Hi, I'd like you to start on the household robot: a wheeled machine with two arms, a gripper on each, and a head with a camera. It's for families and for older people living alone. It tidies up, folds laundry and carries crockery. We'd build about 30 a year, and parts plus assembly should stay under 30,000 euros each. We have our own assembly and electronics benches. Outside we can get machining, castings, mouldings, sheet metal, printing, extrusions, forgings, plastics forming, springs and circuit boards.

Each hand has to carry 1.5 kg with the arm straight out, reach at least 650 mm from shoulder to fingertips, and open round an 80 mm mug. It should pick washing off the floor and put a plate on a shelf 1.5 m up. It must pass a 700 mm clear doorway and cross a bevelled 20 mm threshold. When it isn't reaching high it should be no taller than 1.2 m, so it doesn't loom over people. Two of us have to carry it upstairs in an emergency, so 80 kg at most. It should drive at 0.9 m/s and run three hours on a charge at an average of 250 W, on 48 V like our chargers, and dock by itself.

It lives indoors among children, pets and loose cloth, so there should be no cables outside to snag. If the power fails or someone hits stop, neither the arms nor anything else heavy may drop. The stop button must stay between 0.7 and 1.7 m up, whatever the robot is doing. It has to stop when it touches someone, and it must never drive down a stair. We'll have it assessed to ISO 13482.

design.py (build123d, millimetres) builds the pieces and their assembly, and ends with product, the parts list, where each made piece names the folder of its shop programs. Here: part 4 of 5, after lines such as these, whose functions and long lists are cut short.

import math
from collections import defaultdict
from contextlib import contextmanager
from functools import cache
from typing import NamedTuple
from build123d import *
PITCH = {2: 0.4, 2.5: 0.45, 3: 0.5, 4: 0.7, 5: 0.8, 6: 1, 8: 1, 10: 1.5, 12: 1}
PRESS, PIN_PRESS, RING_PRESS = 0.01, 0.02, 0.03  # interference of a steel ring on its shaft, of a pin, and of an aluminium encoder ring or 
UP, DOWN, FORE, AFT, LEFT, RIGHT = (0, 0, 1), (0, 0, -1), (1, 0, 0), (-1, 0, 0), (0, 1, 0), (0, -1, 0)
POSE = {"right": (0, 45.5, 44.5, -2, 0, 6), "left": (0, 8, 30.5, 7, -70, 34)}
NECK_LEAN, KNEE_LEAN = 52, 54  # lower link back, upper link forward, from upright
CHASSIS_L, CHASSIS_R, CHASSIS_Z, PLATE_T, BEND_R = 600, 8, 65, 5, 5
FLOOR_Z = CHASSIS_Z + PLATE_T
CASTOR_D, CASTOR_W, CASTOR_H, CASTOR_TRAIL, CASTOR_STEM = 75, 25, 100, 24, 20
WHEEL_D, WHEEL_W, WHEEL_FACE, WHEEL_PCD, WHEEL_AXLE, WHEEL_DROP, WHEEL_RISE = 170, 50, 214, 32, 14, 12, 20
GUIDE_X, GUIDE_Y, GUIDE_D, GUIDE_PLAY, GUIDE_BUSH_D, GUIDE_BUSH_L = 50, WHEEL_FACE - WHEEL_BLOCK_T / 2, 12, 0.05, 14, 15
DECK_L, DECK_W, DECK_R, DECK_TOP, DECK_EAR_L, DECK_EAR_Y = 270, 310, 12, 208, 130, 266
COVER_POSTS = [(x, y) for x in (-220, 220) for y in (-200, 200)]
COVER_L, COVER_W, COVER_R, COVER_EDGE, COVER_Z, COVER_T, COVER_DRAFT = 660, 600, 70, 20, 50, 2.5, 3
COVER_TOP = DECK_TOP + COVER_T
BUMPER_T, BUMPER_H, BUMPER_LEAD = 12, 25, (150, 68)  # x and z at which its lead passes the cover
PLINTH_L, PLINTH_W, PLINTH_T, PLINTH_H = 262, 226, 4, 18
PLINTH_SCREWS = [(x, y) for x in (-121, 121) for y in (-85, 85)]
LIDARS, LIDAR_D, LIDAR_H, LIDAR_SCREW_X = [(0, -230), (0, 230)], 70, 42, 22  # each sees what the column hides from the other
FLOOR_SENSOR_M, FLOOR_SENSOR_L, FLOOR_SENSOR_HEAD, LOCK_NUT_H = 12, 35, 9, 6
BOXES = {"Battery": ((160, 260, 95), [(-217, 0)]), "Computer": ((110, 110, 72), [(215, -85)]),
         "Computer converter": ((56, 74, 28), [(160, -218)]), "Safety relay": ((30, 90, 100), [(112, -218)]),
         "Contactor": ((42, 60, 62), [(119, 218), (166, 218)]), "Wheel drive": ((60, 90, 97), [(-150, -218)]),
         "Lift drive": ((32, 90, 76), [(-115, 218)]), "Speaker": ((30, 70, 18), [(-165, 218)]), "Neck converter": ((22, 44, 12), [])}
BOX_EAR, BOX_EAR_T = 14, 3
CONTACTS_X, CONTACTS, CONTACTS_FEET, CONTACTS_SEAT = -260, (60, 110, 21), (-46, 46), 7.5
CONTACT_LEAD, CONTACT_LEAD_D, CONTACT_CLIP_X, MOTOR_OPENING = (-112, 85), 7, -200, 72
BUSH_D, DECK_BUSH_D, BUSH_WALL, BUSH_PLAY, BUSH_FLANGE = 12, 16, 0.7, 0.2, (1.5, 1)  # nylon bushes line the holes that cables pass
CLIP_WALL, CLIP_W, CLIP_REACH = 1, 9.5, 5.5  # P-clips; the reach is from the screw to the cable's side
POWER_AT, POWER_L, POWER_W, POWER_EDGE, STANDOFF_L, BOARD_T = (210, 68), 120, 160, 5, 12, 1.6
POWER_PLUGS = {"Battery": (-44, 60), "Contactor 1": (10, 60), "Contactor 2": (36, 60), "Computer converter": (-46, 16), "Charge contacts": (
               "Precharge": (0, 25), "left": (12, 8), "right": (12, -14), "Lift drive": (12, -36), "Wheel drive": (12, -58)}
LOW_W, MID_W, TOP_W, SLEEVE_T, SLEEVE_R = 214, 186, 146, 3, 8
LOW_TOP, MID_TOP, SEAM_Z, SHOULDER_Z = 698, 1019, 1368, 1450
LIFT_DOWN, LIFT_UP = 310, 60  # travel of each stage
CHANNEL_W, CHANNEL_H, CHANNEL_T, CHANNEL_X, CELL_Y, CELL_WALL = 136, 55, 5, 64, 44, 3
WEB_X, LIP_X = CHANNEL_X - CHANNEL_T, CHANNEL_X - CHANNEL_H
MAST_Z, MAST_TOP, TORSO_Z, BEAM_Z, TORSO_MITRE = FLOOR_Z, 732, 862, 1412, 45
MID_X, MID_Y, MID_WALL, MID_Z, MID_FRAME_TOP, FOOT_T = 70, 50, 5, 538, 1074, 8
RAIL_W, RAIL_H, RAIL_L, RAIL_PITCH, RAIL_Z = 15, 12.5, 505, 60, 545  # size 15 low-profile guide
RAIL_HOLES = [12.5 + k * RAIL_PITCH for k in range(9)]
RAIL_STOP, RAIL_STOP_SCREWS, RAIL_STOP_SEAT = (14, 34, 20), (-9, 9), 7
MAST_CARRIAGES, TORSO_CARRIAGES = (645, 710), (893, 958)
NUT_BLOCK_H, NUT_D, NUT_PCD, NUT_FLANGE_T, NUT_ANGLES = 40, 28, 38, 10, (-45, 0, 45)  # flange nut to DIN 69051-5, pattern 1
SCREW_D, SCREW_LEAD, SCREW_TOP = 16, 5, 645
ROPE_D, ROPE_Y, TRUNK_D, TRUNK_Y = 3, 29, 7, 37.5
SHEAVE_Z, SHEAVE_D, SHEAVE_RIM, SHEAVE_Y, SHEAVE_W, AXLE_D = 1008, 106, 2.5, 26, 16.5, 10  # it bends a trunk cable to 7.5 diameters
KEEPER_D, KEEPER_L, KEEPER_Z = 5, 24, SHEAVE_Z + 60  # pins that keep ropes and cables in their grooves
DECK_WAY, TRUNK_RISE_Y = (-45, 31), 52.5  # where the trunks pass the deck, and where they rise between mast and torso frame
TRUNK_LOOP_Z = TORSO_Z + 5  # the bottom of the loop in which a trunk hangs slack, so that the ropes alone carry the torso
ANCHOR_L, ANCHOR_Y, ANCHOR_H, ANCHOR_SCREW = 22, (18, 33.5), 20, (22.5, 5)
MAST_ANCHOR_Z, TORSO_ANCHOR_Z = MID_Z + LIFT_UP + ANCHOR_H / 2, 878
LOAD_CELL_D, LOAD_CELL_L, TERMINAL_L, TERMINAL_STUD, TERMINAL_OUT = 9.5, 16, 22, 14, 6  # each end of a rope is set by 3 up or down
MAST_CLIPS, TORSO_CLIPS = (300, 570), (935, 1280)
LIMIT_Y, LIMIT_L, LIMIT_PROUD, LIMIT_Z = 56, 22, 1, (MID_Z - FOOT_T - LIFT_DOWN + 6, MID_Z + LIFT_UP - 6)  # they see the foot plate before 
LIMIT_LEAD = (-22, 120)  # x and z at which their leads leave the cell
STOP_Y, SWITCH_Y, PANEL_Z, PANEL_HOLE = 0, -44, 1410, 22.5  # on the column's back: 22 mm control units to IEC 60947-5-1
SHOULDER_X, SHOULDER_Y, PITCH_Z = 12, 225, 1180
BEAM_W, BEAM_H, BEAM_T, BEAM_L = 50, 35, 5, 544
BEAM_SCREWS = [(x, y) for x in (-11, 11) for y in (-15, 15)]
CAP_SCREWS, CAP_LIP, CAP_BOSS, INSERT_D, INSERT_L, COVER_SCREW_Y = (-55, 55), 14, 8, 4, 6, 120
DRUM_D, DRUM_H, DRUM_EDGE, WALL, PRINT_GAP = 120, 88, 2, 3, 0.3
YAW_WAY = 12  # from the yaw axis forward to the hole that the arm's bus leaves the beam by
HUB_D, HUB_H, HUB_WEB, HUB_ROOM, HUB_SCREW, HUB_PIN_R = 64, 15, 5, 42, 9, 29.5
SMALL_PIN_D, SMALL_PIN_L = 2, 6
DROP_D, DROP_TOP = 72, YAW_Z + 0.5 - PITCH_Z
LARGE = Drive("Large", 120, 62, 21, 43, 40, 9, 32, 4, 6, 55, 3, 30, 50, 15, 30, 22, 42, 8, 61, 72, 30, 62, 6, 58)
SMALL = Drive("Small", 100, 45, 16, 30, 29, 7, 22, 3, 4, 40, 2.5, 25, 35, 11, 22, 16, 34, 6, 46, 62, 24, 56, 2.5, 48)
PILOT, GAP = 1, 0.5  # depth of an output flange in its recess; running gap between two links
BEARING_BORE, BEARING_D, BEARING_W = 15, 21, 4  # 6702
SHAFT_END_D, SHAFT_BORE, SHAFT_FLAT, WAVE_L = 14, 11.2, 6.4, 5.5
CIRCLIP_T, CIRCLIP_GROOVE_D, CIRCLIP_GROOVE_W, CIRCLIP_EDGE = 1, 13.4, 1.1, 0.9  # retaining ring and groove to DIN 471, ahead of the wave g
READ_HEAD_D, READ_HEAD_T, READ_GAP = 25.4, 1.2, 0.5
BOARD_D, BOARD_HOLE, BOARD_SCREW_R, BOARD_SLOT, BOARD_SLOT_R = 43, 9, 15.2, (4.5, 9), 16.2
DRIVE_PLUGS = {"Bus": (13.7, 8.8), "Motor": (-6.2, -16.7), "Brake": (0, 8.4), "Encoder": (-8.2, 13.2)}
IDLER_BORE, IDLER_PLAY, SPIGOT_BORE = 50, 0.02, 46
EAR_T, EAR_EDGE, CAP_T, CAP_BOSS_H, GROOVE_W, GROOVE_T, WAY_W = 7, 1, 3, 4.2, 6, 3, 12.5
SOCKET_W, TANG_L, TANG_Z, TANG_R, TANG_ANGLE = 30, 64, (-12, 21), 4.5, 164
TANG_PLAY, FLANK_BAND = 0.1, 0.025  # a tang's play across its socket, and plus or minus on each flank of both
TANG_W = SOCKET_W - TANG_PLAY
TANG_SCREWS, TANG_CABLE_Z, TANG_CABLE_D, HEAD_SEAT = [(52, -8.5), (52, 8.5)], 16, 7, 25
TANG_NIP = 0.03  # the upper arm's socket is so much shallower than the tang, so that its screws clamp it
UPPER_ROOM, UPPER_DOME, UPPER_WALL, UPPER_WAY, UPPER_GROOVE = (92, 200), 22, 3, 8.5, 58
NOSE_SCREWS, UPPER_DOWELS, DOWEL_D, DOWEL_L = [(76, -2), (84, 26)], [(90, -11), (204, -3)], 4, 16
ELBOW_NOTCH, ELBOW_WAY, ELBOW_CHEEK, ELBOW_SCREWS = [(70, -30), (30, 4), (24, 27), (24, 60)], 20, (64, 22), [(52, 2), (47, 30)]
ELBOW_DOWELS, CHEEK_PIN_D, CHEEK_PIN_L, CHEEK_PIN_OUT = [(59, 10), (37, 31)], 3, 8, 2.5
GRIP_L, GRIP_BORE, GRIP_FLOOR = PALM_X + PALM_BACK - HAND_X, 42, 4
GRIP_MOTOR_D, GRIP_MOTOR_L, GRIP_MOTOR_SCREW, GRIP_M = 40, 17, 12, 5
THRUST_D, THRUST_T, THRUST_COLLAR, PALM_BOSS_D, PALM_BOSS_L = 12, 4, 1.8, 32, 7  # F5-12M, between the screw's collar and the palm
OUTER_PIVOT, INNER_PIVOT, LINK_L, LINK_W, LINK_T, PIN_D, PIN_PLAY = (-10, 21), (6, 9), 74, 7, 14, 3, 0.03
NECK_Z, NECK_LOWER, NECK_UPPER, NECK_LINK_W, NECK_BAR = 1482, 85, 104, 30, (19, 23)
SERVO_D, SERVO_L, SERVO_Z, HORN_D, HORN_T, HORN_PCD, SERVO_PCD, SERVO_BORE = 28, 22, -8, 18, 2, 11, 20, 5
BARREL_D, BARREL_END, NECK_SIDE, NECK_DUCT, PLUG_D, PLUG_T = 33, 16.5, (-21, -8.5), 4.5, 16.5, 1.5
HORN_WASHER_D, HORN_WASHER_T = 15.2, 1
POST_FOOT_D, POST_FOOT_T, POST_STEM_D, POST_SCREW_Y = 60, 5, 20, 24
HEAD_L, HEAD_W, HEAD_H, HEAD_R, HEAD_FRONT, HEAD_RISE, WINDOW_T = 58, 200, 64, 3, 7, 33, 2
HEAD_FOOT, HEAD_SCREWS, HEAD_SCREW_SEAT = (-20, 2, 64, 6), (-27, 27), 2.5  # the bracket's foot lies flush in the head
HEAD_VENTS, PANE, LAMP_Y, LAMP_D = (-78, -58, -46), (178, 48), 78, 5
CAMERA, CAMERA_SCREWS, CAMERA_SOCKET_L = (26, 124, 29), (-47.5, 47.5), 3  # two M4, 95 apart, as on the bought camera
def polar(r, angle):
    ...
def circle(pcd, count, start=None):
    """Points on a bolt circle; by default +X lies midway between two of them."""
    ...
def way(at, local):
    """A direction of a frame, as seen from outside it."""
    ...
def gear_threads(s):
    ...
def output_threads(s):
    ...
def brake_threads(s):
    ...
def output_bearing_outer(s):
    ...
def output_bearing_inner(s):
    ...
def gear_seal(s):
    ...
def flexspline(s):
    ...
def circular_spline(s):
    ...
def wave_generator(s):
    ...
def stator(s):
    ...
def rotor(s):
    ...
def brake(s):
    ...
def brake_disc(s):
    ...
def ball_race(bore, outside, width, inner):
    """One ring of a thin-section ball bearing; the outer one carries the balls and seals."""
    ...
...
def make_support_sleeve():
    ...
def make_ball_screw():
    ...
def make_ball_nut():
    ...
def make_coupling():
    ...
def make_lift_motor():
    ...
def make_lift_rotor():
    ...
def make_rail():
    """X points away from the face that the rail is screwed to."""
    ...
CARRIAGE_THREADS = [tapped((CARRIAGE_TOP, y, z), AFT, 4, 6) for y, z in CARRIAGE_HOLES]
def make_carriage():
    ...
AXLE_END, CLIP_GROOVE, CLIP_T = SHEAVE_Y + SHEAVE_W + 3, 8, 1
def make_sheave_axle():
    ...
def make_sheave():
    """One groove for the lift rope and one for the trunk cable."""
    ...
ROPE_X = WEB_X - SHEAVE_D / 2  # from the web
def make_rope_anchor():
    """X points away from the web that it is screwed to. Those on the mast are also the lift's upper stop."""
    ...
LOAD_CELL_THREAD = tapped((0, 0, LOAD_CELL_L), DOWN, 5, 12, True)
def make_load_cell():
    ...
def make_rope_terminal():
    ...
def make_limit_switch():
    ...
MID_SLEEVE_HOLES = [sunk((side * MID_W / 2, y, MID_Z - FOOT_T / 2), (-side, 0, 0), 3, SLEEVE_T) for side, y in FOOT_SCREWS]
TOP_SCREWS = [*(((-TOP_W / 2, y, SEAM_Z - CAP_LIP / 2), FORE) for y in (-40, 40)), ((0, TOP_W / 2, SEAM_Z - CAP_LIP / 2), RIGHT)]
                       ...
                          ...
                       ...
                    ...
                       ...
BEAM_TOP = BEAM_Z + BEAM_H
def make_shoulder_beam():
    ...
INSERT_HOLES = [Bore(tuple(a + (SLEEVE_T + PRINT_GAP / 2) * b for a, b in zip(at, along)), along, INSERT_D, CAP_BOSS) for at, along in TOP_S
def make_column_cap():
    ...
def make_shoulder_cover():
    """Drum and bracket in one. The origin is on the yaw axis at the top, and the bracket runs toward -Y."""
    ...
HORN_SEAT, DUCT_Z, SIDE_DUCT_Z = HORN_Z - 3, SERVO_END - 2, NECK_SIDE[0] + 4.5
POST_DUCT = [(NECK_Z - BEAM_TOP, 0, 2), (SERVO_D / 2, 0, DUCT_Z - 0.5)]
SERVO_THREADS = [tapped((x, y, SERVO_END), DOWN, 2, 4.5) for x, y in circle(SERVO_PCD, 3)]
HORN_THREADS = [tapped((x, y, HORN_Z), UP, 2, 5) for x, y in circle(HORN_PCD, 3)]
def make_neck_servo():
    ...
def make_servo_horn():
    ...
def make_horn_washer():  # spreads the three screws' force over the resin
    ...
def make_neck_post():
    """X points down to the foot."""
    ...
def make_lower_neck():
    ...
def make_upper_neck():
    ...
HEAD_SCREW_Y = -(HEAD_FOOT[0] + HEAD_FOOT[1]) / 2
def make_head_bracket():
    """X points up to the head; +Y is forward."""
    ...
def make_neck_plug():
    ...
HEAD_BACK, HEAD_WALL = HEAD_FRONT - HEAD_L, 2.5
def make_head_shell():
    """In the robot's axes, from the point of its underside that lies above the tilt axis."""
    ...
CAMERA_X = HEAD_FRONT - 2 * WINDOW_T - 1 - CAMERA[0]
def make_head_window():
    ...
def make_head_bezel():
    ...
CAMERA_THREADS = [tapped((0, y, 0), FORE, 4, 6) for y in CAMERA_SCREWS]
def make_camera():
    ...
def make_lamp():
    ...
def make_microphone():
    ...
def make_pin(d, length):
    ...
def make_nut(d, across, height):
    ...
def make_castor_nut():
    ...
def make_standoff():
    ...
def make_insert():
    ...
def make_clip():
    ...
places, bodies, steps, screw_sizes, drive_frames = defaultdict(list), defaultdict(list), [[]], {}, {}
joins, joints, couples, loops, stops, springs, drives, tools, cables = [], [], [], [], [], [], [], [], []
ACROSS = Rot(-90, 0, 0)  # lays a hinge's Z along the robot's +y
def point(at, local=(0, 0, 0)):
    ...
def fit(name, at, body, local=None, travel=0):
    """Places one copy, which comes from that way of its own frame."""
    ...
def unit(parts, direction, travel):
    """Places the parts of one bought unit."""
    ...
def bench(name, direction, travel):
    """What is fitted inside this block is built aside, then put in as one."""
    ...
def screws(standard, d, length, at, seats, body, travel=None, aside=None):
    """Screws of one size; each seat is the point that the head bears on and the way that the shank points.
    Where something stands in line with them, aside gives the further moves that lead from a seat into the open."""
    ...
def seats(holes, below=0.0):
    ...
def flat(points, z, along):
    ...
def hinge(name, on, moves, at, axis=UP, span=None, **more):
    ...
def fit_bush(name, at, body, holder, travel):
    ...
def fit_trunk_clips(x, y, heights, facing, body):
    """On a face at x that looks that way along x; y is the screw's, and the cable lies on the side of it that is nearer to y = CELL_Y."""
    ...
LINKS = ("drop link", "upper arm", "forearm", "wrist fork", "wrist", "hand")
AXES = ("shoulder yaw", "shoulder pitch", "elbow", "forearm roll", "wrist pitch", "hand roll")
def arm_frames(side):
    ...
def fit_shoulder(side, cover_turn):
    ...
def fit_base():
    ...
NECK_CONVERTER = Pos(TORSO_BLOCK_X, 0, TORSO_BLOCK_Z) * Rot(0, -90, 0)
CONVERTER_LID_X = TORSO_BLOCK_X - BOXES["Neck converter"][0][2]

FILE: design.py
def fit_column(screw, nut, buffer):
    origin, foot = Location(), Pos(0, 0, MID_Z - FOOT_T)
    fit_trunk_clips(-WEB_X, TRUNK_Y - CLIP_SPAN, MAST_CLIPS, 1, "base")
    for z in LIMIT_Z:
        fit("Limit switch", Pos(-CHANNEL_X - LIMIT_PROUD, LIMIT_Y, z) * Rot(0, -90, 0), "base", UP, 25)
    with bench("middle stage", UP, 620):
        frame = fit("Middle frame", origin, "middle")
        fit("Nut block", Pos(0, 0, MID_Z), "middle", DOWN, 45)
        screws("ISO4762", 5, 12, origin, [((x, side * MID_Y / 2, z), (0, -side, 0)) for x, side, z in NUT_BLOCK_SCREWS], "middle")
        plate = fit("Foot plate", foot, "middle", DOWN, 10)
        for angle, body, heights in ((180, "base", MAST_CARRIAGES), (0, "torso", TORSO_CARRIAGES)):
            face = Rot(0, 0, angle) * Pos(MID_X / 2, 0, 0)
            fit("Rail", face * Pos(0, 0, RAIL_Z), "middle", FORE, 10)
            screws("ISO4762", 4, 12, face, [((RAIL_H - 5.5, 0, RAIL_Z + z), AFT) for z in RAIL_HOLES], "middle", 20)
            for z in heights:
                fit("Carriage", face * Pos(0, 0, z), body, UP, MID_FRAME_TOP + 40 - z)
        end_stop = Pos(MID_X / 2, 0, RAIL_STOP_Z) * Rot(0, 90, 0)
        fit("Rail stop", end_stop, "middle", UP, 10)
        screws("ISO4762", 5, 12, end_stop, flat([(0, y) for y in RAIL_STOP_SCREWS], RAIL_STOP_SEAT, DOWN), "middle", 22)
        axle = Pos(0, 0, SHEAVE_Z)
        fit("Sheave axle", axle * ACROSS, "middle", UP, 85)
        for side, at in (("right", axle * Rot(90, 0, 0)), ("left", axle * ACROSS)):
            fit("Sheave", at, f"{side} sheave", UP, 32)
            fit("Sheave clip", at * Pos(0, 0, SHEAVE_Y + SHEAVE_W + 0.25), "middle", AFT, 15)
            joins.append([fit("Keeper pin", Pos(0, 0, KEEPER_Z - SHEAVE_Z) * at * Pos(0, 0, MID_Y / 2 - MID_WALL), "middle", UP, 35), frame, "press"])
            hinge(f"{side} sheave", "middle", f"{side} sheave", axle, LEFT)
    screws("ISO4762", 5, 25, foot, flat(NUT_SCREWS, -NUT_FLANGE_T, UP), "middle", aside=lambda x, y: [[0, math.copysign(MID_Y / 2, y) - y, 0], [MID_W, 0, 0]])
    screws("ISO10642", 4, 10, origin, seats(h for h in MAST_HOLES if h.sink and abs(h.at[1]) < ANCHOR_Y[0]), "base")

    def anchors(side, z, body, holes):
        """Those on the mast carry the load cells, by which the lift stops when a rope goes slack or is overloaded."""
        web = Rot(0, 0, 90 + 90 * side) * Pos(-WEB_X, 0, z)
        for flank in (-1, 1):
            top = web * Pos(ROPE_X, flank * ROPE_Y, ANCHOR_H / 2)
            with bench(f"rope anchor {len(places['Rope anchor']) + 1}", *((UP, 150) if side < 0 else (AFT, 70))):
                anchor = fit("Rope anchor", web * Rot(90 - 90 * flank, 0, 0), body)
                if side < 0:
                    fit("Load cell", top, body, UP, 15)
                    top *= Pos(0, 0, LOAD_CELL_L)
                with bench(f"rope end {len(places['Rope anchor'])}", UP, 15):
                    fit("Rope terminal", top * Pos(0, 0, TERMINAL_OUT), body)
                    fit("Terminal nut", top, body, DOWN, 15)
        screws("ISO10642", 4, 12, origin, seats(h for h in holes if h.sink and abs(h.at[1]) == ANCHOR_SCREW[0]), body)
        return anchor

    upper_stop = anchors(-1, MAST_ANCHOR_Z, "base", MAST_HOLES)
    with bench("torso frame", FORE, 80):
        fit("Torso frame", origin, "torso")
        fit("Torso block", Pos(0, 0, BEAM_Z), "torso", UP, 30)
        screws("ISO10642", 4, 12, origin, seats(h for h in TORSO_HOLES if h.sink and h.at[2] > SEAM_Z), "torso")
        screws("ISO4762", 4, 10, origin, [((x, side * (CELL_Y + CELL_WALL), TORSO_BLOCK_Z), (0, -side, 0)) for x, side in TORSO_BLOCK_SIDES], "torso", 35)
        fit("Neck converter", NECK_CONVERTER, "torso", UP, 10)
        screws("ISO4762", 4, 10, NECK_CONVERTER, flat(box_ears("Neck converter"), BOX_EAR_T, DOWN), "torso")
        fit_trunk_clips(LIP_X, TRUNK_RISE_Y + CLIP_SPAN, TORSO_CLIPS, -1, "torso")
        anchors(1, TORSO_ANCHOR_Z, "torso", TORSO_HOLES)
    screws("ISO10642", 4, 10, origin, seats(h for h in TORSO_HOLES if h.sink and abs(h.at[1]) < ANCHOR_Y[0] and h.at[2] < SEAM_Z), "torso")

    with bench("middle sleeve", UP, 900):
        joins.append([fit("Middle sleeve", origin, "middle"), fit("Middle rim", Pos(0, 0, MID_TOP), "middle", UP, 35), "glue"])
    screws("ISO10642", 3, 10, origin, seats(MID_SLEEVE_HOLES), "middle")
    for half, at in (("front", origin), ("rear", Rot(0, 0, 180))):  # with four screws out, either half slides off, whatever the pose
        with bench(f"{half} cover", way(at, FORE), COVER_L / 2 + 10):
            joins.append([fit("Base cover", at, "base"), fit("Safety edge", at, "base", FORE, COVER_L / 2 + 20), "glue"])
            for k, seat in enumerate(SENSOR_SEATS, 1):
                with bench(f"{half} floor sensor {k}", way(at * seat, DOWN), FLOOR_SENSOR_L):
                    fit("Floor sensor", at * seat * Pos(0, 0, -LOCK_NUT_H - FLOOR_SENSOR_HEAD), "base")
                    fit("Lock nut", at * seat * Pos(0, 0, -LOCK_NUT_H), "base", UP, FLOOR_SENSOR_L)
                fit("Lock nut", at * seat * Pos(0, 0, COVER_T), "base", UP, 25)
    screws("ISO7380", 5, 12, origin, flat(COVER_POSTS, COVER_TOP, DOWN), "base")
    with bench("low sleeve", UP, 1220):
        low = fit("Low sleeve", origin, "base")
        joins.append([low, fit("Low rim", Pos(0, 0, LOW_TOP), "base", UP, 35), "glue"])
        joins.append([low, fit("Plinth", Pos(0, 0, COVER_TOP), "base", DOWN, 20), "glue"])
    screws("ISO7380", 4, 12, origin, flat(PLINTH_SCREWS, COVER_TOP + PLINTH_T, DOWN), "base")
    beam = Pos(SHOULDER_X, 0, BEAM_Z)
    with bench("shoulders", UP, 560):
        hood = fit("Column cap", origin, "torso")
        joins.extend([fit("Insert", Plane(h.at, z_dir=-Vector(h.along)).location, "torso", UP, 10), hood, "press"] for h in INSERT_HOLES)  # knurled and set hot
        for name, y in (("Stop button", STOP_Y), ("Main switch", SWITCH_Y)):
            at = Pos(-TOP_W / 2, y, PANEL_Z) * Rot(0, -90, 0)
            fit(name, at, "torso", UP, 35)
            fit("Switch nut", at * Pos(0, 0, -WALL - 4), "torso", DOWN, 30)
        cross = fit("Shoulder beam", beam, "torso", LEFT, 350)
        for at in (beam * Pos(0, 0, BEAM_H) * Rot(180, 0, 0), Pos(0, -TRUNK_RISE_Y, BEAM_Z), Pos(0, TRUNK_RISE_Y, BEAM_Z)):
            fit_bush("Short bush", at, "torso", cross, 10)
        screws("ISO10642", 4, 8, origin, flat([(SHOULDER_X, y) for y in CAP_SCREWS], SHOULDER_Z, DOWN), "torso")
        fit("Top sleeve", origin, "torso", DOWN, 20)
        screws("ISO10642", 3, 8, origin, TOP_SCREWS, "torso")
    screws("ISO4762", 6, 16, beam, flat(BEAM_SCREWS, BEAM_T, DOWN), "torso", 52)

    for name, on, moves in (("lift", "base", "middle"), ("lift second stage", "middle", "torso")):
        joints.append({"name": name, "type": "slide", "on": on, "moves": moves, "at": [0, 0, MID_Z], "axis": list(UP), "range": [-LIFT_DOWN, LIFT_UP],
                       "after": {"left shoulder pitch": 40, "left elbow": 15}})  # a hanging arm is raised first, to clear the base
    hinge("lift screw", "base", "lift screw", Pos(0, 0, BRACKET_TOP))
    couples.append({"follows": "lift screw", "drive": "lift", "ratio": -360 / SCREW_LEAD, "between": [screw, nut], "unit": True})
    couples.append({"follows": "lift second stage", "drive": "lift", "ratio": 1, "cable": True})
    stops.extend([{"joint": "lift", "at": -LIFT_DOWN, "between": [plate, buffer]}, {"joint": "lift", "at": LIFT_UP, "between": [plate, upper_stop]}])


def neck_frames():
    foot = Pos(SHOULDER_X, 0, NECK_Z) * ACROSS
    lower = foot * Rot(0, 0, -90 - NECK_LEAN)
    upper = lower * Pos(NECK_LOWER, 0, 0) * Rot(0, 0, NECK_LEAN + KNEE_LEAN)
    bracket = upper * Pos(NECK_UPPER, 0, 0) * Rot(0, 0, -KNEE_LEAN)
    return foot * Rot(0, 0, 90), lower, upper, bracket, Pos(point(bracket, (HEAD_RISE, 0, 0)))


def fit_neck():
    post, lower, upper, bracket, head = neck_frames()
    knee, tilt, horn = lower * Pos(NECK_LOWER, 0, 0) * Rot(0, 0, 180), upper * Pos(NECK_UPPER, 0, 0) * Rot(0, 0, 180), bracket * Rot(0, 0, -10)

    def servo(name, at, body, output, driven):
        by = unit([("Neck servo", at, body), ("Servo horn", output, driven)], RIGHT, 28)
        screws("ISO10642", 2, 6, at, flat(circle(SERVO_PCD, 3), BARREL_END, DOWN), body)
        drives.append({"joint": name, "by": by, "rated": 1, "peak": 2, "speed": 30})

    def close(at, body, link, plug):
        fit("Horn washer", at * Pos(0, 0, HORN_SEAT - HORN_WASHER_T), body, DOWN, 10)
        screws("ISO4762", 2, 8, at, flat(circle(HORN_PCD, 3), HORN_SEAT - HORN_WASHER_T, UP), body, 18)
        joins.append([fit(plug, at * Pos(0, 0, NECK_SIDE[0]), body, DOWN, 5), link, "glue"])  # a dab of silicone, which peels off for service

    fit("Neck post", post, "torso", AFT, 10)
    screws("ISO10642", 4, 10, post, [((NECK_Z - BEAM_TOP - POST_FOOT_T, 0, z), FORE) for z in (-POST_SCREW_Y, POST_SCREW_Y)], "torso")
    servo("neck foot", post, "torso", lower, "lower neck")
    link = fit("Lower neck", lower, "lower neck", DOWN, 5)
    close(lower, "lower neck", link, "Neck plug")
    with bench("upper neck", LEFT, 5):
        fit("Upper neck", upper, "upper neck")
        servo("neck knee", upper, "upper neck", knee, "lower neck")
        servo("head tilt", tilt, "upper neck", horn, "head")
    close(knee, "lower neck", link, "Neck plug")
    with bench("head", RIGHT, 5):
        shell = fit("Head shell", head, "head")
        fit("Depth camera", head * Pos(CAMERA_X, 0, HEAD_H / 2), "head", FORE, 35)
        screws("ISO4762", 4, 10, head, [((CAMERA_X - 5, y, HEAD_H / 2), FORE) for y in CAMERA_SCREWS], "head", 36)
        joins.append([fit("Microphone", head * Pos(HEAD_FRONT - HEAD_L / 2, HEAD_VENTS[0], HEAD_WALL), "head", FORE, 45), shell, "glue"])
        front = head * Pos(HEAD_FRONT - 2 * WINDOW_T, 0, HEAD_H / 2) * Rot(0, 90, 0) * Rot(0, 0, 90)
        with bench("window", FORE, 10):
            window = fit("Head window", front, "head")
            joins.append([fit("Lamp", front * Pos(LAMP_Y, 0, 0), "head", DOWN, 6), window, "glue"])
        joins.append([window, shell, "glue"])  # by adhesive tape, which is peeled off to reach the camera
        joins.append([fit("Head bezel", front * Pos(0, 0, WINDOW_T), "head", UP, 5), window, "glue"])
        link = fit("Head bracket", bracket, "head", AFT, 10)
        screws("TAPPING", 2.9, 9.5, head, [((-HEAD_SCREW_Y, y, HEAD_SCREW_SEAT), UP) for y in HEAD_SCREWS], "head")
    close(horn, "head", link, "Head plug")
    hinge("neck foot", "torso", "lower neck", lower, UP, (NECK_LEAN - 90, NECK_LEAN + 60))
    hinge("neck knee", "lower neck", "upper neck", upper, UP, (-106, 44))
    hinge("head tilt", "upper neck", "head", bracket, UP, (-60, 60))


# ================================================================ Cables

# An arm's bus is four loose cores in FEP, two of 1.3 mm2 and a CAN pair. They lie side by side in slots, twist freely in the hollow shafts, and wear a PTFE
# sleeve where they leave a shaft. Their ring lugs and plugs, 6 across at most, pass every way. They are drawn as one, and without their ties
BUS_D, LEAD_D, THIN_D, SERVO_LEAD_D, COAX_D = 1.7, 1.8, 1, 1.5, 1.8
OVER_BOARD, BEAM_RUN, TRUNK_END, TRUNK_LOW = 4.4, BEAM_Z + 22, 100, 104  # heights at which cables run; a trunk's sheath ends so far out in the beam


def on(body, at, *points, radius=None):
    return [(body, Vector(point(at, p)), radius) for p in points]


def cable(d, corners, finish="black rubber"):
    """Straight runs between corners, which are rounded to three diameters unless they say otherwise."""
    runs = [(b[1] - a[1]).normalized() for a, b in zip(corners, corners[1:])]
    marks = [(*corners[0][:2], runs[0])]
    for (body, at, radius), a, b in zip(corners[1:], runs, runs[1:]):
        reach = (radius or 3.05 * d) * math.tan(math.radians(a.get_angle(b) / 2))
        marks += [(body, at - a * reach, a), (body, at + b * reach, b)]
    marks.append((*corners[-1][:2], runs[-1]))
    kept = [m for m, before in zip(marks, [None, *marks]) if not before or (m[1] - before[1]).length > 0.5]
    cables.append({"d": d, "finish": finish, "through": [[body, [round(v, 2) for v in at], [round(v, 3) for v in run]] for body, at, run in kept]})


def base(*points):
    return on("base", Location(), *points)


def coil(body, at, r, z0, z1, start, turns):
    """Slack that winds and unwinds as a joint turns."""
    count = round(8 * turns)
    return on(body, at, *((*polar(r, start + 45 * k), z0 + (z1 - z0) * k / count) for k in range(count + 1)))


def lid(name, dx, dy, copy=0):
    """A terminal on top of one of the boxes in the base."""
    size, spots = BOXES[name]
    return spots[copy][0] + dx, spots[copy][1] + dy, FLOOR_Z + size[2]


def plug(name, dx=0.0):
    return POWER_AT[0] + POWER_PLUGS[name][0] + dx, POWER_AT[1] + POWER_PLUGS[name][1], CHASSIS_Z + STANDOFF_L + BOARD_T


def arch(d, a, b, z, *via, finish="black rubber"):
    """Up from a, level at z by way of the given points, and down to b."""
    cable(d, base(a, *((*p[:2], z) for p in (a, *via, b)), b), finish)


def wire_power():
    for k, finish in ((-3.6, "black rubber"), (3.6, "red rubber")):
        arch(4, lid("Battery", 68 - k, 80), plug("Battery", k), 184 + k, finish=finish)
        for copy in range(2):
            arch(4, plug(f"Contactor {copy + 1}", k), lid("Contactor", 3 * k, -15, copy), 152 + 10 * copy, finish="red rubber")
    arch(5, plug("Lift drive"), lid("Lift drive", 0, -25), 170, (90, 100), (-80, 165))
    arch(5, plug("Wheel drive"), lid("Wheel drive", 15, 25), 188, (90, -100), (-80, -165))
    arch(4, plug("Computer converter"), lid("Computer converter", -10, 20), 164, (140, 0))
    arch(4, lid("Computer converter", 15, 20), lid("Computer", -30, -45), 160)
    arch(3, lid("Computer converter", -10, -20), lid("Safety relay", 0, -30), 184)
    (x, y), clipped = CONTACT_LEAD, CHASSIS_Z - CLIP_WALL - CONTACT_LEAD_D / 2
    cable(CONTACT_LEAD_D, base((CONTACTS_X, CONTACTS[1] / 2, 58), (CONTACTS_X, y, 58), (CONTACT_CLIP_X - 20, y, clipped), (CONTACT_CLIP_X + 20, y, clipped), (x - 38, y, 50),
                               (x, y, 50), (x, y, 144), (100, y, 144), (*(end := plug("Charge contacts"))[:2], 144), end), "red rubber")
    cable(6, base((0, 30, 90), (0, 100, 90), (-76, 150, 110), (-76, 200, 110), (-99, 200, 110)), "orange rubber")
    for side, *run in ((1, (-100, 110, 158), (-100, -200, 158), (-120, -200, 158)), (-1, (-95, -165, 140), (-95, -215, 140), (-120, -215, 140))):
        hub = on(f"{'left' if side > 0 else 'right'} wheel block", Pos(0, 0, WHEEL_D / 2), (0, side * (WHEEL_FACE + 6), 0), (0, side * 150, 0))
        cable(6, hub + base((0, side * 150, run[0][2]), *run), "orange rubber")


def wire_signals():
    yellow, grey, blue = ({"finish": f"{colour} rubber"} for colour in ("yellow", "grey", "blue"))
    for copy in range(2):
        arch(3, lid("Contactor", 0, 15, copy), lid("Safety relay", 8 * copy - 8, 35), 195, (96 + 6 * copy, 150), (96 + 6 * copy, -150), **yellow)
    arch(3, plug("Precharge"), lid("Safety relay", 8, 25), 183, (140, -170), **yellow)
    arch(3, lid("Computer", -45, -30), lid("Safety relay", 8, 10), 189, (146, -170), **blue)
    arch(3, lid("Computer", -45, -15), lid("Wheel drive", -10, 25), 195, (70, -85), (-100, -85), (-160, -120), **blue)
    arch(3, lid("Wheel drive", -22, 25), lid("Lift drive", 0, 0), 195, (-172, 180), **blue)
    arch(3, lid("Computer", -45, 45), lid("Speaker", 0, -20), 176, (80, 110), (-140, 112), **grey)
    for k, (x, y) in enumerate(LIDARS):
        arch(3, lid("Computer", -45, 15 * k), (x, y, DECK_TOP + 1), 197, (70, y / 3), (x, y / 2), **grey)
    for k, sensor in enumerate(sorted(places["Floor sensor"], key=point)):
        tail, (x, y, low) = (point(sensor, (0, 0, FLOOR_SENSOR_L + more)) for more in (0, 30 + 4 * (k % 2)))
        lane, z, end = -160 - 4 * k, 181 + 4 * (k % 2), lid("Safety relay", 5 * k - 8, -5)
        via = (x, -130 if y > 0 else -170), (0.6 * x, lane), *[(70, lane)] * (x < 0), end[:2]
        cable(3, base(tail, (x, y, low), *((*p, z) for p in via), end), **grey)
    x, z = BUMPER_LEAD
    for side, *via in ((1,), (-1, (-190, 170), (-190, -150), (-100, -176), (70, -176))):
        foot, end = (side * x, side * (13 - COVER_W / 2)), lid("Safety relay", 0, -18 - 3 * side)
        cable(3, base((side * x, -side * COVER_W / 2, z), (*foot, z), (*foot, 160), *((*p, 184) for p in (*via, end[:2])), end), **grey)
    for k, z in enumerate(LIMIT_Z):
        x, end = LIMIT_LEAD[0] + 2.8 * k - 1.4, lid("Lift drive", 8 * k - 4, 15)
        cable(2.5, base((-CHANNEL_X - LIMIT_PROUD + LIMIT_L, LIMIT_Y, z), (x, LIMIT_Y, z), (x, LIMIT_Y, LIMIT_LEAD[1]), (x, 100, LIMIT_LEAD[1]), (-90, 170, 158), (*end[:2], 158), end), **grey)
    for side in (-1, 1):
        x, y, z, end = DECK_WAY[0], side * TRUNK_Y, MAST_ANCHOR_Z + (ANCHOR_H + LOAD_CELL_L) / 2, lid("Lift drive", 4 * side, 30)
        cable(2, base((ROPE_X - WEB_X + LOAD_CELL_D / 2 - 1, side * (ROPE_Y + 3), z), (x, y + side, z - 8), (x, y, 250), (x, side * (DECK_WAY[1] + 4.8), 215), (x, side * (DECK_WAY[1] + 4.8), 195),
                      (x + 8, side * 42.5, 150), (x + 8, side * 42.5, 113), (50, side * 42.5, 113), (50, 110, 113), (-90, 165, 164), (*end[:2], 164), end), **grey)


def wire_column(side):
    """A trunk rises in the mast, passes over a sheave, which pays it out as the column rises, hangs in a slack loop, and rises beside the torso frame into the beam.
    It is a drag-chain cable: two cores of 1.5 mm2 and CAN, with the cores of both switches on the right, and the camera's coax on the left."""
    sign = 1 if side == "left" else -1
    r, y, rise, start = SHEAVE_D / 2, sign * TRUNK_Y, sign * TRUNK_RISE_Y, plug(side)
    web, lip, (x, way_y) = WEB_X - CLIP_WALL - TRUNK_D / 2, LIP_X - CLIP_WALL - TRUNK_D / 2, DECK_WAY

    def over_sheave(y):
        return on("middle", Pos(0, y, SHEAVE_Z), (-r, 0, r), (r, 0, r), radius=r)

    def torso(*points, radius=None):
        return on("torso", Location(), *points, radius=radius)

    # Where cores leave the sheath. Those at the top stay level with the torso block, above the middle frame and its sheaves when the column is down.
    low_fork, top_fork = (62, y, TRUNK_LOW), (0, rise, TORSO_BLOCK_Z)
    cable(TRUNK_D, base(start, (*start[:2], 132), (130, 20 + sign * 25, 132), (75, y, TRUNK_LOW), low_fork))
    cable(TRUNK_D, base(low_fork, (x, y, TRUNK_LOW), (x, y, 140), (x, sign * way_y, 185), (x, sign * way_y, 230),
                        (-web, y, MAST_CLIPS[0] - 20), (-web, y, MAST_CLIPS[1] + 20), (-r, y, 660))
          + over_sheave(y) + torso((r, y, TRUNK_LOOP_Z), (lip, rise, TRUNK_LOOP_Z), radius=25) + torso((lip, rise, 1330), (0, rise, 1390), top_fork))
    cable(TRUNK_D, torso(top_fork, (0, rise, BEAM_RUN), (0, sign * TRUNK_END, BEAM_RUN)))
    terminal = TERMINAL_OUT + TERMINAL_L + ANCHOR_H / 2
    cable(ROPE_D, base((-r, sign * ROPE_Y, MAST_ANCHOR_Z + LOAD_CELL_L + terminal)) + over_sheave(sign * ROPE_Y) + torso((r, sign * ROPE_Y, TORSO_ANCHOR_Z + terminal)), "steel")
    arch(3, low_fork, lid("Computer", -30 + 6 * sign, 45), 156, finish="blue rubber")
    if sign > 0:
        cable(4, torso(top_fork, *((CONVERTER_LID_X - out, across, TORSO_BLOCK_Z) for out, across in ((13, rise), (13, 10), (0, 10)))))
        return
    for panel_y, (end, high, *via) in ((STOP_Y, (lid("Safety relay", -8, 18), 191, (50, y), (85, -150))), (SWITCH_Y, (lid("Battery", 68, -95), 180, (55, y - 6), (40, -95)))):
        cable(4, torso((30 - TOP_W / 2, panel_y, PANEL_Z), (-30, panel_y, PANEL_Z), *[(-30, rise, TORSO_BLOCK_Z)] * (panel_y == STOP_Y), top_fork), "yellow rubber")
        cable(4, base(low_fork, *((*p[:2], high) for p in (*via, end)), end), "yellow rubber")


def over(name, *points, height=OVER_BOARD):
    s, at, body, _, _ = drive_frames[name]
    return on(body, at, *((x, y, s.board + BOARD_T + height) for x, y in points))


def down_tube(name, turns=0.0, rise=0):
    """From a drive's board through its hollow shaft, after a flat loop or, where there is room, a coil. In a hinge it turns into the ear's groove."""
    s, at, body, output, driven = drive_frames[name]
    start, low = over(name, DRIVE_PLUGS["Bus"]), s.board + BOARD_T + OVER_BOARD
    if turns:
        return start + coil(body, at, 13, low + 1, low + rise, 90, turns) + over(name, (0, 0), height=OVER_BOARD + rise)
    start += over(name, (-10, 10), (-10, -2.5), (2, -1))
    return start if "yaw" in name else start + on(driven, output, (-2.5, 0, -2), (s.flange_d / 2, 0, -1.8), (s.recess_d / 2 - 4, 0, -0.6))


def up_slot(name):
    """Under the spacer's guard and up through the board's slot, clear of the spigot that turns round the board."""
    s, at, body, _, _ = drive_frames[name]
    x = BOARD_SLOT_R - (BOARD_SLOT[0] - BUS_D) / 2 + 0.05
    return on(body, at, (BOARD_D / 2 + 1, 0, s.back + BUS_D / 2 + 0.05), (x, 0, s.back + BUS_D / 2 + 0.05)) + over(name, (x, 0), DRIVE_PLUGS["Bus"])


def into_barrel(name):
    s, at, body, _, _ = drive_frames[name]
    z = TANG_CABLE_Z - s.output
    return on(body, at, (TANG_L + 14, 0, z), (37, 0, z + 0.5), (28, 0, z + 2.8)) + up_slot(name)


def wire_arm(side):
    yaw, pitch, elbow, roll, wrist, spin_ = names = [f"{side} {axis}" for axis in AXES]
    root, drop, upper, fore, fork, hand = arm_frames(side)
    b1, b2, b3, b4, b5, b6 = (f"{side} {link}" for link in LINKS)
    floor, tube, high = -LARGE.half - GROOVE_T / 2, fore * TUBE_IN_FORK, BEAM_RUN - PITCH_Z
    cable(BUS_D, on("torso", Location(), (0, TRUNK_END * (1 if side == "left" else -1), BEAM_RUN)) + on("torso", root, (YAW_WAY, -2, high))
          + over(yaw, (YAW_WAY, -2), DRIVE_PLUGS["Bus"]))
    cable(BUS_D, down_tube(yaw) + on(b1, drop, (0, 0, 145)) + coil(b1, drop, 20, 138, 90, 45, 1) + into_barrel(pitch))
    cable(BUS_D, down_tube(pitch) + on(b2, upper * Rot(0, 0, UPPER_WAY), (46, 0, floor - 0.5), (62, 0, -12), (120, 0, -8)) + into_barrel(elbow))
    cable(BUS_D, down_tube(elbow) + on(b3, fore * Rot(0, 0, ELBOW_WAY), (45, 0, floor), (45, 0, 0))
          + on(b3, tube, (0, 0, TUBE_L), (16, 10, 90)) + over(roll, (16, 10), height=16) + over(roll, DRIVE_PLUGS["Bus"]))
    cable(BUS_D, down_tube(roll, 1, 30) + on(b4, fork, (37.6, 0, 0), (37.6, 0, -SMALL.half - GROOVE_T / 2)) + down_tube(wrist)[::-1])
    neck = on(b5, hand, *(Vector(NECK_WAY.at) + Vector(NECK_WAY.along) * k for k in (9, NECK_WAY.depth - 3)))
    cable(BUS_D, up_slot(wrist)[::-1] + neck + over(spin_, DRIVE_PLUGS["Bus"], height=OVER_BOARD + 1))
    cable(1.2, down_tube(spin_, 2, 14) + on(b6, drive_frames[spin_][3], (0, 0, PALM_BOSS_L + GRIP_MOTOR_L - GRIP_L)))
    for name in names:  # a motor's three leads, a brake's two and a read head's five are each drawn as one
        (s, at, body, _, _), x = drive_frames[name], -BOARD_SLOT_R - 1.2
        cable(LEAD_D, on(body, at, (-s.lead_r, 0, s.bulkhead), (-s.lead_r, 0, s.room - 0.5), (x, 0, s.back - 2)) + over(name, (x, 0), DRIVE_PLUGS["Motor"]), "red rubber")
        cable(THIN_D, on(body, at, (-BOARD_SLOT_R, 3, s.back)) + over(name, (-BOARD_SLOT_R, 3), DRIVE_PLUGS["Brake"], height=2), "blue rubber")
        z = s.back + SPACER_T + READ_HEAD_T / 2
        cable(THIN_D, on(body, at, (1 - READ_HEAD_D / 2, -3, z), (1 - BOARD_SLOT_R, -3, z)) + over(name, (1 - BOARD_SLOT_R, -3), DRIVE_PLUGS["Encoder"], height=2.8), "grey rubber")


def wire_neck():
    post, lower, upper, bracket, head = neck_frames()
    knee, tilt, horn = lower * Pos(NECK_LOWER, 0, 0) * Rot(0, 0, 180), upper * Pos(NECK_UPPER, 0, 0) * Rot(0, 0, 180), bracket * Rot(0, 0, -10)

    def path(y):
        """The corners from the beam to the head: each servo is passed along its hollow axis."""
        (foot, top), high, low = POST_DUCT, (-1.2, y, DUCT_Z + 0.5), (-1.2, y, SIDE_DUCT_Z)
        return [*on("torso", post * Pos(0, y, 0), (NECK_Z - BEAM_Z - 21, 0, foot[2]), foot, top), *on("torso", post, high),
                *on("lower neck", lower, low), *on("lower neck", knee, low), *on("upper neck", upper, high), *on("upper neck", tilt, high), *on("head", horn, low)]

    # The neck's coax is a lead of its own, with an MMCX plug at each end, so that the head comes off without the trunk.
    cable(COAX_D, on("torso", Pos(0, TRUNK_END, BEAM_RUN), (0, 0, 0), (0, 14, 0), (20, 14, -1)) + path(-0.8)
          + on("head", head, (-7.5, SIDE_DUCT_Z, 2), (-7.5, SIDE_DUCT_Z, 12), (CAMERA_X - 16, SIDE_DUCT_Z, 12), (CAMERA_X - 16, SIDE_DUCT_Z, HEAD_H / 2),
               (CAMERA_X - CAMERA_SOCKET_L, SIDE_DUCT_Z, HEAD_H / 2)), "grey rubber")
    bus, socket, beside = path(1.1), (8, 1.1, DUCT_Z - 1), -(TRUNK_D + SERVO_LEAD_D) / 2
    level = (CONVERTER_LID_X, 16), (CONVERTER_LID_X - 5, 16), (CONVERTER_LID_X - 5, TRUNK_RISE_Y), (beside, TRUNK_RISE_Y)
    cable(SERVO_LEAD_D, on("torso", Location(), *((*p, TORSO_BLOCK_Z + 5) for p in level), (beside, TRUNK_RISE_Y, BEAM_Z + 16))
          + bus[:3] + on("torso", post, socket), "blue rubber")
    cable(SERVO_LEAD_D, on("torso", post, socket) + bus[3:7] + on("upper neck", upper, socket), "blue rubber")
    cable(SERVO_LEAD_D, on("upper neck", upper, socket) + on("upper neck", tilt, socket), "blue rubber")
    end, middle, x = CAMERA[1] / 2, HEAD_H / 2, HEAD_FRONT - HEAD_L / 2
    for k, finish in ((-1.2, "black rubber"), (1.2, "red rubber")):
        cable(1.2, on("head", head * Pos(k, 0, 0), (x + 6, -end, middle), (x + 6, HEAD_VENTS[0], middle), (x + 6, HEAD_VENTS[0], HEAD_WALL + 4)), finish)
        cable(1.2, on("head", head * Pos(0, 0, k), (-12, end, middle), (-12, LAMP_Y, middle), (HEAD_FRONT - 2 * WINDOW_T - 5, LAMP_Y, middle)), finish)


def lay_cables():
    wire_power()
    wire_signals()
    for side in POSE:
        wire_column(side)
        wire_arm(side)
    wire_neck()


# ================================================================ Pieces

ALLOY, POLISHED = "aluminium 6061-T6", "polished aluminium"
MADE = {
    **dict.fromkeys(["Drop link", "Hinge housing", "Upper arm near", "Upper arm far", "Elbow fork", "Elbow cheek", "Forearm tube", "Wrist fork", "Wrist cheek",
                     "Wrist housing", "Large cap", "Small cap", "Gripper housing", "Palm", "Outer link", "Inner link"], (ALLOY, POLISHED)),
    **dict.fromkeys(["Yaw casing", "Yaw hub", "Large bearing plate", "Small bearing plate", "Large cable tube", "Small cable tube", "Board spacer", "Deck post",
                     "Cover post", "Wheel block", "Mast block", "Torso block", "Nut block", "Foot plate", "Screw bracket", "Rail stop", "Rope anchor"], (ALLOY, "aluminium")),
    **dict.fromkeys(["Mast", "Torso frame", "Middle frame", "Shoulder beam"], ("aluminium 6063-T6", "aluminium")),
    **dict.fromkeys(["Large rotor shaft", "Small rotor shaft", "Sheave axle", "Guide post", "Grip screw"], ("stainless steel 303", "stainless steel")),
    **dict.fromkeys(["Chassis", "Deck"], ("mild steel S235", "dark grey paint")),
    **dict.fromkeys(["Base cover", "Low sleeve", "Middle sleeve", "Top sleeve"], ("ABS", "white plastic")),
    **dict.fromkeys(["Plinth", "Low rim", "Middle rim", "Column cap", "Shoulder cover", "Collar", "Head shell", "Lead channel"], ("PETG", "white plastic")),
    **dict.fromkeys(["Neck post", "Lower neck", "Upper neck", "Head bracket", "Neck plug"], ("resin", "white plastic")),
    **dict.fromkeys(["Drive board", "Power board"], ("FR4", "green plastic")),
    "Head plug": ("resin", "dark grey plastic"), "Core cover": ("resin", "dark grey plastic"), "Wheel spring": ("spring steel", "steel"),
    **dict.fromkeys(["Head window", "Head bezel"], ("acrylic", "black plastic")), "Fingertip": (ALLOY, "dark grey paint"),
    "Horn washer": ("stainless steel 304", "stainless steel"),
    "Sheave": ("acetal (POM)", "black plastic"), "Crosshead": ("phosphor bronze", "bronze"), "Finger pad": ("silicone", "black rubber"),
}


def threads(holes):
    return [{"male": False, "d": h.m, "pitch": PITCH[h.m], "from": list(h.at), "to": [a + h.tapped * b for a, b in zip(h.at, h.along)]} for h in holes]


def thread(d, pitch, z0, z1, male=True):
    return [{"male": male, "d": d, "pitch": pitch, "from": [0, 0, z0], "to": [0, 0, z1]}]


def bought(name, grams, finish="steel", tapped_=(), material=None):
    return {"bought": name, "grams": grams, "finish": finish, **({"threads": list(tapped_)} if tapped_ else {}), **({"material": material} if material else {})}

def drive_parts(s, gear, motor, brake_, idler, grams):
    k, (outer, seal, spline, flange, cup, generator, winding, magnets, coil, disc, race) = s.name, grams
    return {f"{k} output bearing outer": bought(gear, outer), f"{k} gear seal": bought(gear, seal, "black rubber"),
            f"{k} circular spline": bought(gear, spline, tapped_=threads(gear_threads(s))),
            f"{k} output bearing inner": bought(gear, flange, tapped_=threads(output_threads(s))),
            f"{k} flexspline": bought(gear, cup), f"{k} wave generator": bought(gear, generator),
            f"{k} stator": bought(motor, winding, "copper"), f"{k} rotor": bought(motor, magnets, "blackened steel"),
            f"{k} brake": bought(brake_, coil, "blackened steel", threads(brake_threads(s))), f"{k} brake disc": bought(brake_, disc),
            f"{k} idler inner": bought(idler, race), f"{k} idler outer": bought(idler, round(1.5 * race)), f"{k} O-ring": {"bought": f"ORING {s.ring_d}x1"}}


def bought_pieces():
    wheel, castor = "hub servo motor 6.5 inch, 48 V 300 W, with tyre, encoder and spring-applied brake", "swivel castor 75 x 25, M10 stem"
    motor, support, ball = "servo motor 48 V 200 W, 60 face, with brake and encoder", "screw support bearing unit FK12", "ball screw 16 x 5 with flange nut"
    grip, thrust = "geared servo motor 40 x 17, 48 V 15 W, 0.25 N m, with driver, encoder, CAN termination and hollow output", "thrust ball bearing F5-12M"
    servo, bearing, guide = "hollow CAN servo 28 x 22, 24 V 8 W, stall 2 N m", "ball bearing 6702-2RS", "profile rail guide 15 x 505 with two carriages"
    encoder = "dual absolute inductive ring encoder 22 x 10, 3.3 V, 19 bits a turn, with read head"
    boxes = {"Battery": ("lithium battery pack 48 V 20 Ah with protection board and thermistor, in an aluminium case with lugs", 6500, "blue paint"),
             "Computer": ("embedded GPU computer 12 V 40 W with fan, Wi-Fi, CAN and inertial sensor", 1500, "dark grey paint"),
             "Computer converter": ("DC converter 48 V to 12 V 10 A", 240, "aluminium"), "Neck converter": ("DC converter 48 V to 24 V 2 A, with fuse", 30, "aluminium"),
             "Safety relay": ("two-channel safety relay 12 V with eight sensor inputs, delayed outputs and contactor feedback", 260, "yellow plastic"),
             "Contactor": ("DC contactor 100 V 50 A, 12 V coil, with mirror contact", 200, "black plastic"),
             "Wheel drive": ("two-axis servo drive 48 V 15 A with braking clamp and brake outputs", 450, "black paint"),
             "Lift drive": ("servo drive 48 V 10 A with brake output and analogue inputs", 280, "black paint"), "Speaker": ("USB speaker 5 V 3 W", 40, "black plastic")}
    return {
        **drive_parts(LARGE, "strain wave reducer size 17, 120:1, with crossed-roller output bearing and seal", "frameless brushless motor 50 x 15, 48 V 125 W, 0.33 N m",
                      "spring-applied brake 42 x 8, 48 V 4 W, 0.4 N m", "ball bearing 6710-2RS", (95, 2, 65, 85, 14, 34, 68, 22, 52, 6, 15)),
        **drive_parts(SMALL, "strain wave reducer size 11, 100:1, with crossed-roller output bearing and seal", "frameless brushless motor 35 x 11, 48 V 35 W, 0.085 N m",
                      "spring-applied brake 34 x 6, 48 V 2 W, 0.1 N m", "ultra-slim ball bearing 50 x 56 x 2.5", (38, 1, 34, 34, 6, 14, 28, 9, 25, 3, 3)),
        "Rotor bearing inner": bought(bearing, 1.5), "Rotor bearing outer": bought(bearing, 2), "Wave spring": {**bought("wave washer 21 x 18.6, free height 1.2", 0.2), "flexible": True},
        "Circlip": {**bought(f"circlip DIN 471 {SHAFT_END_D} x {CIRCLIP_T}", 0.6, "blackened steel", material="spring steel"), "flexible": True},
        "Motor encoder ring": bought(encoder, 2, "aluminium"), "Output encoder ring": bought(encoder, 1, "aluminium"), "Encoder read head": bought(encoder, 1, "green plastic"),
        "Grip motor": bought(grip, 85, "blackened steel", threads(GRIP_MOTOR_THREADS)), "Grip hub": bought(grip, 3),
        "Thrust bearing seat": bought(thrust, 1.3), "Thrust bearing washer": bought(thrust, 0.7),
        "Neck servo": bought(servo, 42, "black paint", threads(SERVO_THREADS)), "Servo horn": bought(servo, 6, "aluminium", threads(HORN_THREADS)),
        "Depth camera": bought("stereo depth camera 124 x 29 x 26, 5 V 3 W over coax, with audio input and LED output", 116, "aluminium", threads(CAMERA_THREADS)),
        "Microphone": bought("microphone module 5 V", 3, "black plastic"), "Lamp": bought("blue LED 5 mm with resistor, 5 V", 0.3, "#4aa8ff plastic"),
        "Wheel stator": bought(wheel, 1700, "steel", threads(WHEEL_THREADS)), "Wheel": bought(wheel, 1600, "black rubber"),
        "Guide bush": bought(f"plain bearing bush {GUIDE_D} x {GUIDE_BUSH_D} x {GUIDE_BUSH_L}, PTFE lined", 4.5, "bronze"),
        "Castor stem": bought(castor, 55, "zinc steel", thread(10, PITCH[10], 0, CASTOR_STEM)), "Castor fork": bought(castor, 150, "zinc steel"),
        "Castor wheel": bought(castor, 120, "grey rubber"),
        **{name: bought(*boxes[name]) for name in BOXES},
        "Charge contacts": bought("docking contact block 60 V 10 A", 110, "black plastic"),
        "Lidar": bought("2D lidar 5 V 2 W", 190, "black plastic", threads(LIDAR_THREADS)),
        "Floor sensor": bought("optical distance sensor M12, 12 V", 18, "steel", thread(FLOOR_SENSOR_M, PITCH[FLOOR_SENSOR_M], FLOOR_SENSOR_HEAD, FLOOR_SENSOR_L)),
        "Safety edge": bought("pressure-sensitive safety edge 25 x 12, self-adhesive, 12 V", 230, "black rubber", material="rubber EPDM"),
        "Stop button": bought("emergency stop switch 22 mm, two opening contacts", 45, "red plastic", thread(22, 1, -14, 0)),
        "Main switch": bought("latching push switch 22 mm, 60 V", 30, "black plastic", thread(22, 1, -14, 0)),
        "Switch nut": bought("panel nut M22 x 1", 6, "black plastic", thread(22, 1, 0, 4, False)),
        "Buffer": bought("rubber buffer 16 x 12, M5 stud", 8, "black rubber", thread(5, PITCH[5], -PLATE_T - 1, 0)),
        **{f"{kind} bush": bought(f"nylon cable bush {d} x {PLATE_T}", grams, "black plastic", material="PA6") for kind, d, grams in (("Short", BUSH_D, 0.2), ("Deck", DECK_BUSH_D, 0.3))},
        "Trunk clip": bought(f"nylon P-clip for a {TRUNK_D} mm cable", 0.4, "black plastic", material="PA6"),
        "Lift motor": bought(motor, 1000, "black paint"), "Lift rotor": bought(motor, 250), "Coupling": bought("clamping shaft coupling 30 x 26, bores 14 and 10", 38, "aluminium", threads(COUPLING_THREADS)),
        "Screw support": bought(support, 180, "blackened steel"), "Support sleeve": bought(support, 50), "Lock nut": {"bought": "ISO4035 M12x1"},
        "Ball screw": bought(ball, 690, tapped_=thread(12, PITCH[12], -SUPPORT_L - 8, 2 - SUPPORT_L)), "Ball nut": bought(ball, 170),
        "Rail": bought(guide, 630), "Carriage": bought(guide, 150, tapped_=threads(CARRIAGE_THREADS)),
        "Limit switch": bought("inductive limit switch M8 x 22, 24 V, 3 mm to all metals", 7, "steel", thread(8, PITCH[8], 4 - LIMIT_L, 0)),
        "Load cell": bought("in-line load cell 1 kN, M5, with amplifier, 24 V", 9, "stainless steel", thread(5, PITCH[5], -10, 0) + threads([LOAD_CELL_THREAD])),
        "Rope terminal": bought("swaged stud terminal M5 for 3 mm rope", 6, "stainless steel", thread(5, PITCH[5], -TERMINAL_STUD, 0)), "Terminal nut": {"bought": "ISO4035 M5"},
        "Keeper pin": {"bought": f"ISO2338 {KEEPER_D}x{KEEPER_L}"}, "Insert": {"bought": f"INSERT M3x{INSERT_L}"},
        "Sheave clip": {"bought": f"DIN6799 {CLIP_GROOVE}"}, "Castor nut": {"bought": "ISO7040 M10"}, "Standoff": {"bought": f"STANDOFF M3x{STANDOFF_L}"},
        "Dowel": {"bought": f"ISO2338 {DOWEL_D}x{DOWEL_L}"}, "Palm pin": {"bought": f"ISO2338 {PIN_D}x{PALM_PIN_L}"}, "Tip pin": {"bought": f"ISO2338 {PIN_D}x20"},
        "Cheek pin": {"bought": f"ISO2338 {CHEEK_PIN_D}x{CHEEK_PIN_L}"}, "Small pin": {"bought": f"ISO2338 {SMALL_PIN_D}x{SMALL_PIN_L}"},
        **{name: {"bought": f"{standard} {'' if standard == 'TAPPING' else 'M'}{d}x{length}", **({"finish": "blackened steel"} if standard == "ISO4762" else {})}
           for name, (standard, d, length) in screw_sizes.items()},
    }


def flanks(at, width, seat, z, register):
    """Limits for both flanks of a tang or its socket, which one finish pass cuts. In the tang's frame at, the face that it is clamped on lies at seat
    and the flanks are gauged at z; register is a point on the round seat that locates the piece."""
    x = TANG_SCREWS[0][0]
    sides = [point(at, (x, side * width / 2, z)) for side in (-1, 1)]
    return {"datums": [point(at, (x, 0, seat)), list(register), sides[0]], "features": [{"at": spot, "place": FLANK_BAND} for spot in sides]}


def tolerances():
    low, high = TANG_Z
    return {"Hinge housing": flanks(Location(), TANG_W, low, (low + high) / 2, (0, LARGE.gear_d / 2, LARGE.output + LARGE.gear_l / 2)),
            "Drop link": flanks(TANG_IN_DROP, SOCKET_W, low, (low + high) / 2, (HUB_D / 2, 0, DROP_TOP - HUB_H / 2)),
            "Upper arm near": flanks(TANG_IN_ARM, SOCKET_W, low, low / 2, (0, LARGE.flange_d / 2, LARGE.output + PILOT / 4)),
            "Upper arm far": flanks(TANG_IN_ARM, SOCKET_W, high - TANG_NIP, high / 2, (0, (IDLER_BORE + PRESS) / 2, LARGE.half - LARGE.idler_w / 2))}


def copies(name, shape):
    return [at * shape for at in places[name]]


def lay_out():
    fit_column(*fit_base())
    fit_neck()
    fit_shoulder("right", 180)
    fit_shoulder("left", 0)
    lay_cables()


if __name__ == "__main__":
    lay_out()
    assembly = Compound(children=[
        *copies("Chassis", make_chassis()),  # Chassis
        *copies("Standoff", make_standoff()),  # Standoff
        *copies("Short bush", make_bush(BUSH_D, PLATE_T)),  # Short bush
        *copies("Trunk clip", make_cable_clip(TRUNK_D)),  # Trunk clip
        *copies("Floor sensor", make_floor_sensor()),  # Floor sensor
        *copies("Cover post", make_cover_post()),  # Cover post
        *copies("Wheel block", make_wheel_block()),  # Wheel block
        *copies("Guide bush", make_guide_bush()),  # Guide bush
        *copies("Guide post", make_guide_post()),  # Guide post
        *copies("Wheel spring", make_wheel_spring()),  # Wheel spring
        *copies("Wheel stator", make_wheel_stator()),  # Wheel stator
        *copies("Wheel", make_wheel()),  # Wheel
        *copies("Castor stem", make_castor_stem()),  # Castor stem
        *copies("Castor fork", make_castor_fork()),  # Castor fork
        *copies("Castor wheel", make_castor_wheel()),  # Castor wheel
        *copies("Castor nut", make_castor_nut()),  # Castor nut
        *copies("Mast", make_mast()),  # Mast
        *copies("Mast block", make_mast_block()),  # Mast block
        *copies("Battery", make_box("Battery")),  # Battery
        *copies("Computer", make_box("Computer")),  # Computer
        *copies("Computer converter", make_box("Computer converter")),  # Computer converter
        *copies("Safety relay", make_box("Safety relay")),  # Safety relay
        *copies("Contactor", make_box("Contactor")),  # Contactor
        *copies("Wheel drive", make_box("Wheel drive")),  # Wheel drive
        *copies("Lift drive", make_box("Lift drive")),  # Lift drive
        *copies("Speaker", make_box("Speaker")),  # Speaker
        *copies("Power board", make_power_board()),  # Power board
        *copies("Charge contacts", make_charge_contacts()),  # Charge contacts
        *copies("Lead channel", make_lead_channel()),  # Lead channel
        *copies("Deck post", make_deck_post()),  # Deck post
        *copies("Ball screw", make_ball_screw()),  # Ball screw
        *copies("Ball nut", make_ball_nut()),  # Ball nut
        *copies("Screw support", make_screw_support()),  # Screw support
        *copies("Support sleeve", make_support_sleeve()),  # Support sleeve
        *copies("Lock nut", make_nut(12, 18, LOCK_NUT_H)),  # Lock nut
        *copies("Screw bracket", make_screw_bracket()),  # Screw bracket
        *copies("Lift motor", make_lift_motor()),  # Lift motor
        *copies("Lift rotor", make_lift_rotor()),  # Lift rotor
        *copies("Coupling", make_coupling()),  # Coupling
        *copies("Deck", make_deck()),  # Deck
        *copies("Deck bush", make_bush(DECK_BUSH_D, PLATE_T)),  # Deck bush
        *copies("Buffer", make_buffer()),  # Buffer
        *copies("Lidar", make_lidar()),  # Lidar
        *copies("Stop button", make_panel_switch(40, 24)),  # Stop button
        *copies("Switch nut", make_nut(22, 27, 4)),  # Switch nut
        *copies("Main switch", make_panel_switch(22, 17)),  # Main switch
        *copies("Limit switch", make_limit_switch()),  # Limit switch
        *copies("Middle frame", make_middle_frame()),  # Middle frame
        *copies("Nut block", make_nut_block()),  # Nut block
        *copies("Foot plate", make_foot_plate()),  # Foot plate
        *copies("Rail", make_rail()),  # Rail
        *copies("Carriage", make_carriage()),  # Carriage
        *copies("Rail stop", make_rail_stop()),  # Rail stop
        *copies("Sheave axle", make_sheave_axle()),  # Sheave axle
        *copies("Sheave", make_sheave()),  # Sheave
        *copies("Sheave clip", make_clip()),  # Sheave clip
        *copies("Keeper pin", make_pin(KEEPER_D, KEEPER_L)),  # Keeper pin
        *copies("Rope anchor", make_rope_anchor()),  # Rope anchor
        *copies("Load cell", make_load_cell()),  # Load cell
        *copies("Rope terminal", make_rope_terminal()),  # Rope terminal
        *copies("Terminal nut", make_nut(5, 8, 2.7)),  # Terminal nut
        *copies("Torso frame", make_torso_frame()),  # Torso frame
        *copies("Torso block", make_torso_block()),  # Torso block
        *copies("Neck converter", make_box("Neck converter")),  # Neck converter
        *copies("Middle sleeve", make_middle_sleeve()),  # Middle sleeve
        *copies("Middle rim", make_middle_rim()),  # Middle rim
        *copies("Base cover", make_base_cover()),  # Base cover
        *copies("Safety edge", make_safety_edge()),  # Safety edge
        *copies("Low sleeve", make_low_sleeve()),  # Low sleeve
        *copies("Low rim", make_low_rim()),  # Low rim
        *copies("Plinth", make_plinth()),  # Plinth
        *copies("Column cap", make_column_cap()),  # Column cap
        *copies("Insert", make_insert()),  # Insert
        *copies("Shoulder beam", make_shoulder_beam()),  # Shoulder beam
        *copies("Top sleeve", make_top_sleeve()),  # Top sleeve
        *copies("Neck post", make_neck_post()),  # Neck post
        *copies("Neck servo", make_neck_servo()),  # Neck servo
        *copies("Servo horn", make_servo_horn()),  # Servo horn
        *copies("Lower neck", make_lower_neck()),  # Lower neck
        *copies("Horn washer", make_horn_washer()),  # Horn washer
        *copies("Neck plug", make_neck_plug()),  # Neck plug
        *copies("Upper neck", make_upper_neck()),  # Upper neck
        *copies("Head shell", make_head_shell()),  # Head shell
        *copies("Depth camera", make_camera()),  # Depth camera
        *copies("Microphone", make_microphone()),  # Microphone
        *copies("Head window", make_head_window()),  # Head window
        *copies("Lamp", make_lamp()),  # Lamp
        *copies("Head bezel", make_head_bezel()),  # Head bezel
        *copies("Head bracket", make_head_bracket()),  # Head bracket
        *copies("Head plug", make_neck_plug()),  # Head plug
        *copies("Shoulder cover", make_shoulder_cover()),  # Shoulder cover
        *copies("Yaw casing", make_yaw_casing()),  # Yaw casing
        *copies("Large stator", stator(LARGE)),  # Large stator
        *copies("Large rotor shaft", make_large_rotor_shaft()),  # Large rotor shaft
        *copies("Large rotor", rotor(LARGE)),  # Large rotor
        *copies("Rotor bearing inner", ball_race(BEARING_BORE, BEARING_D, BEARING_W, True)),  # Rotor bearing inner
        *copies("Rotor bearing outer", ball_race(BEARING_BORE, BEARING_D, BEARING_W, False)),  # Rotor bearing outer
        *copies("Large bearing plate", make_large_bearing_plate()),  # Large bearing plate
        *copies("Large output bearing outer", output_bearing_outer(LARGE)),  # Large output bearing outer
        *copies("Large gear seal", gear_seal(LARGE)),  # Large gear seal
        *copies("Large circular spline", circular_spline(LARGE)),  # Large circular spline
        *copies("Large output bearing inner", output_bearing_inner(LARGE)),  # Large output bearing inner
        *copies("Large flexspline", flexspline(LARGE)),  # Large flexspline
        *copies("Large wave generator", wave_generator(LARGE)),  # Large wave generator
        *copies("Circlip", make_circlip()),  # Circlip
        *copies("Large cable tube", make_large_cable_tube()),  # Large cable tube
        *copies("Wave spring", make_wave_spring()),  # Wave spring
        *copies("Large brake", brake(LARGE)),  # Large brake
        *copies("Large brake disc", brake_disc(LARGE)),  # Large brake disc
        *copies("Motor encoder ring", make_motor_encoder_ring()),  # Motor encoder ring
        *copies("Output encoder ring", make_output_encoder_ring()),  # Output encoder ring
        *copies("Board spacer", make_board_spacer()),  # Board spacer
        *copies("Encoder read head", make_read_head()),  # Encoder read head
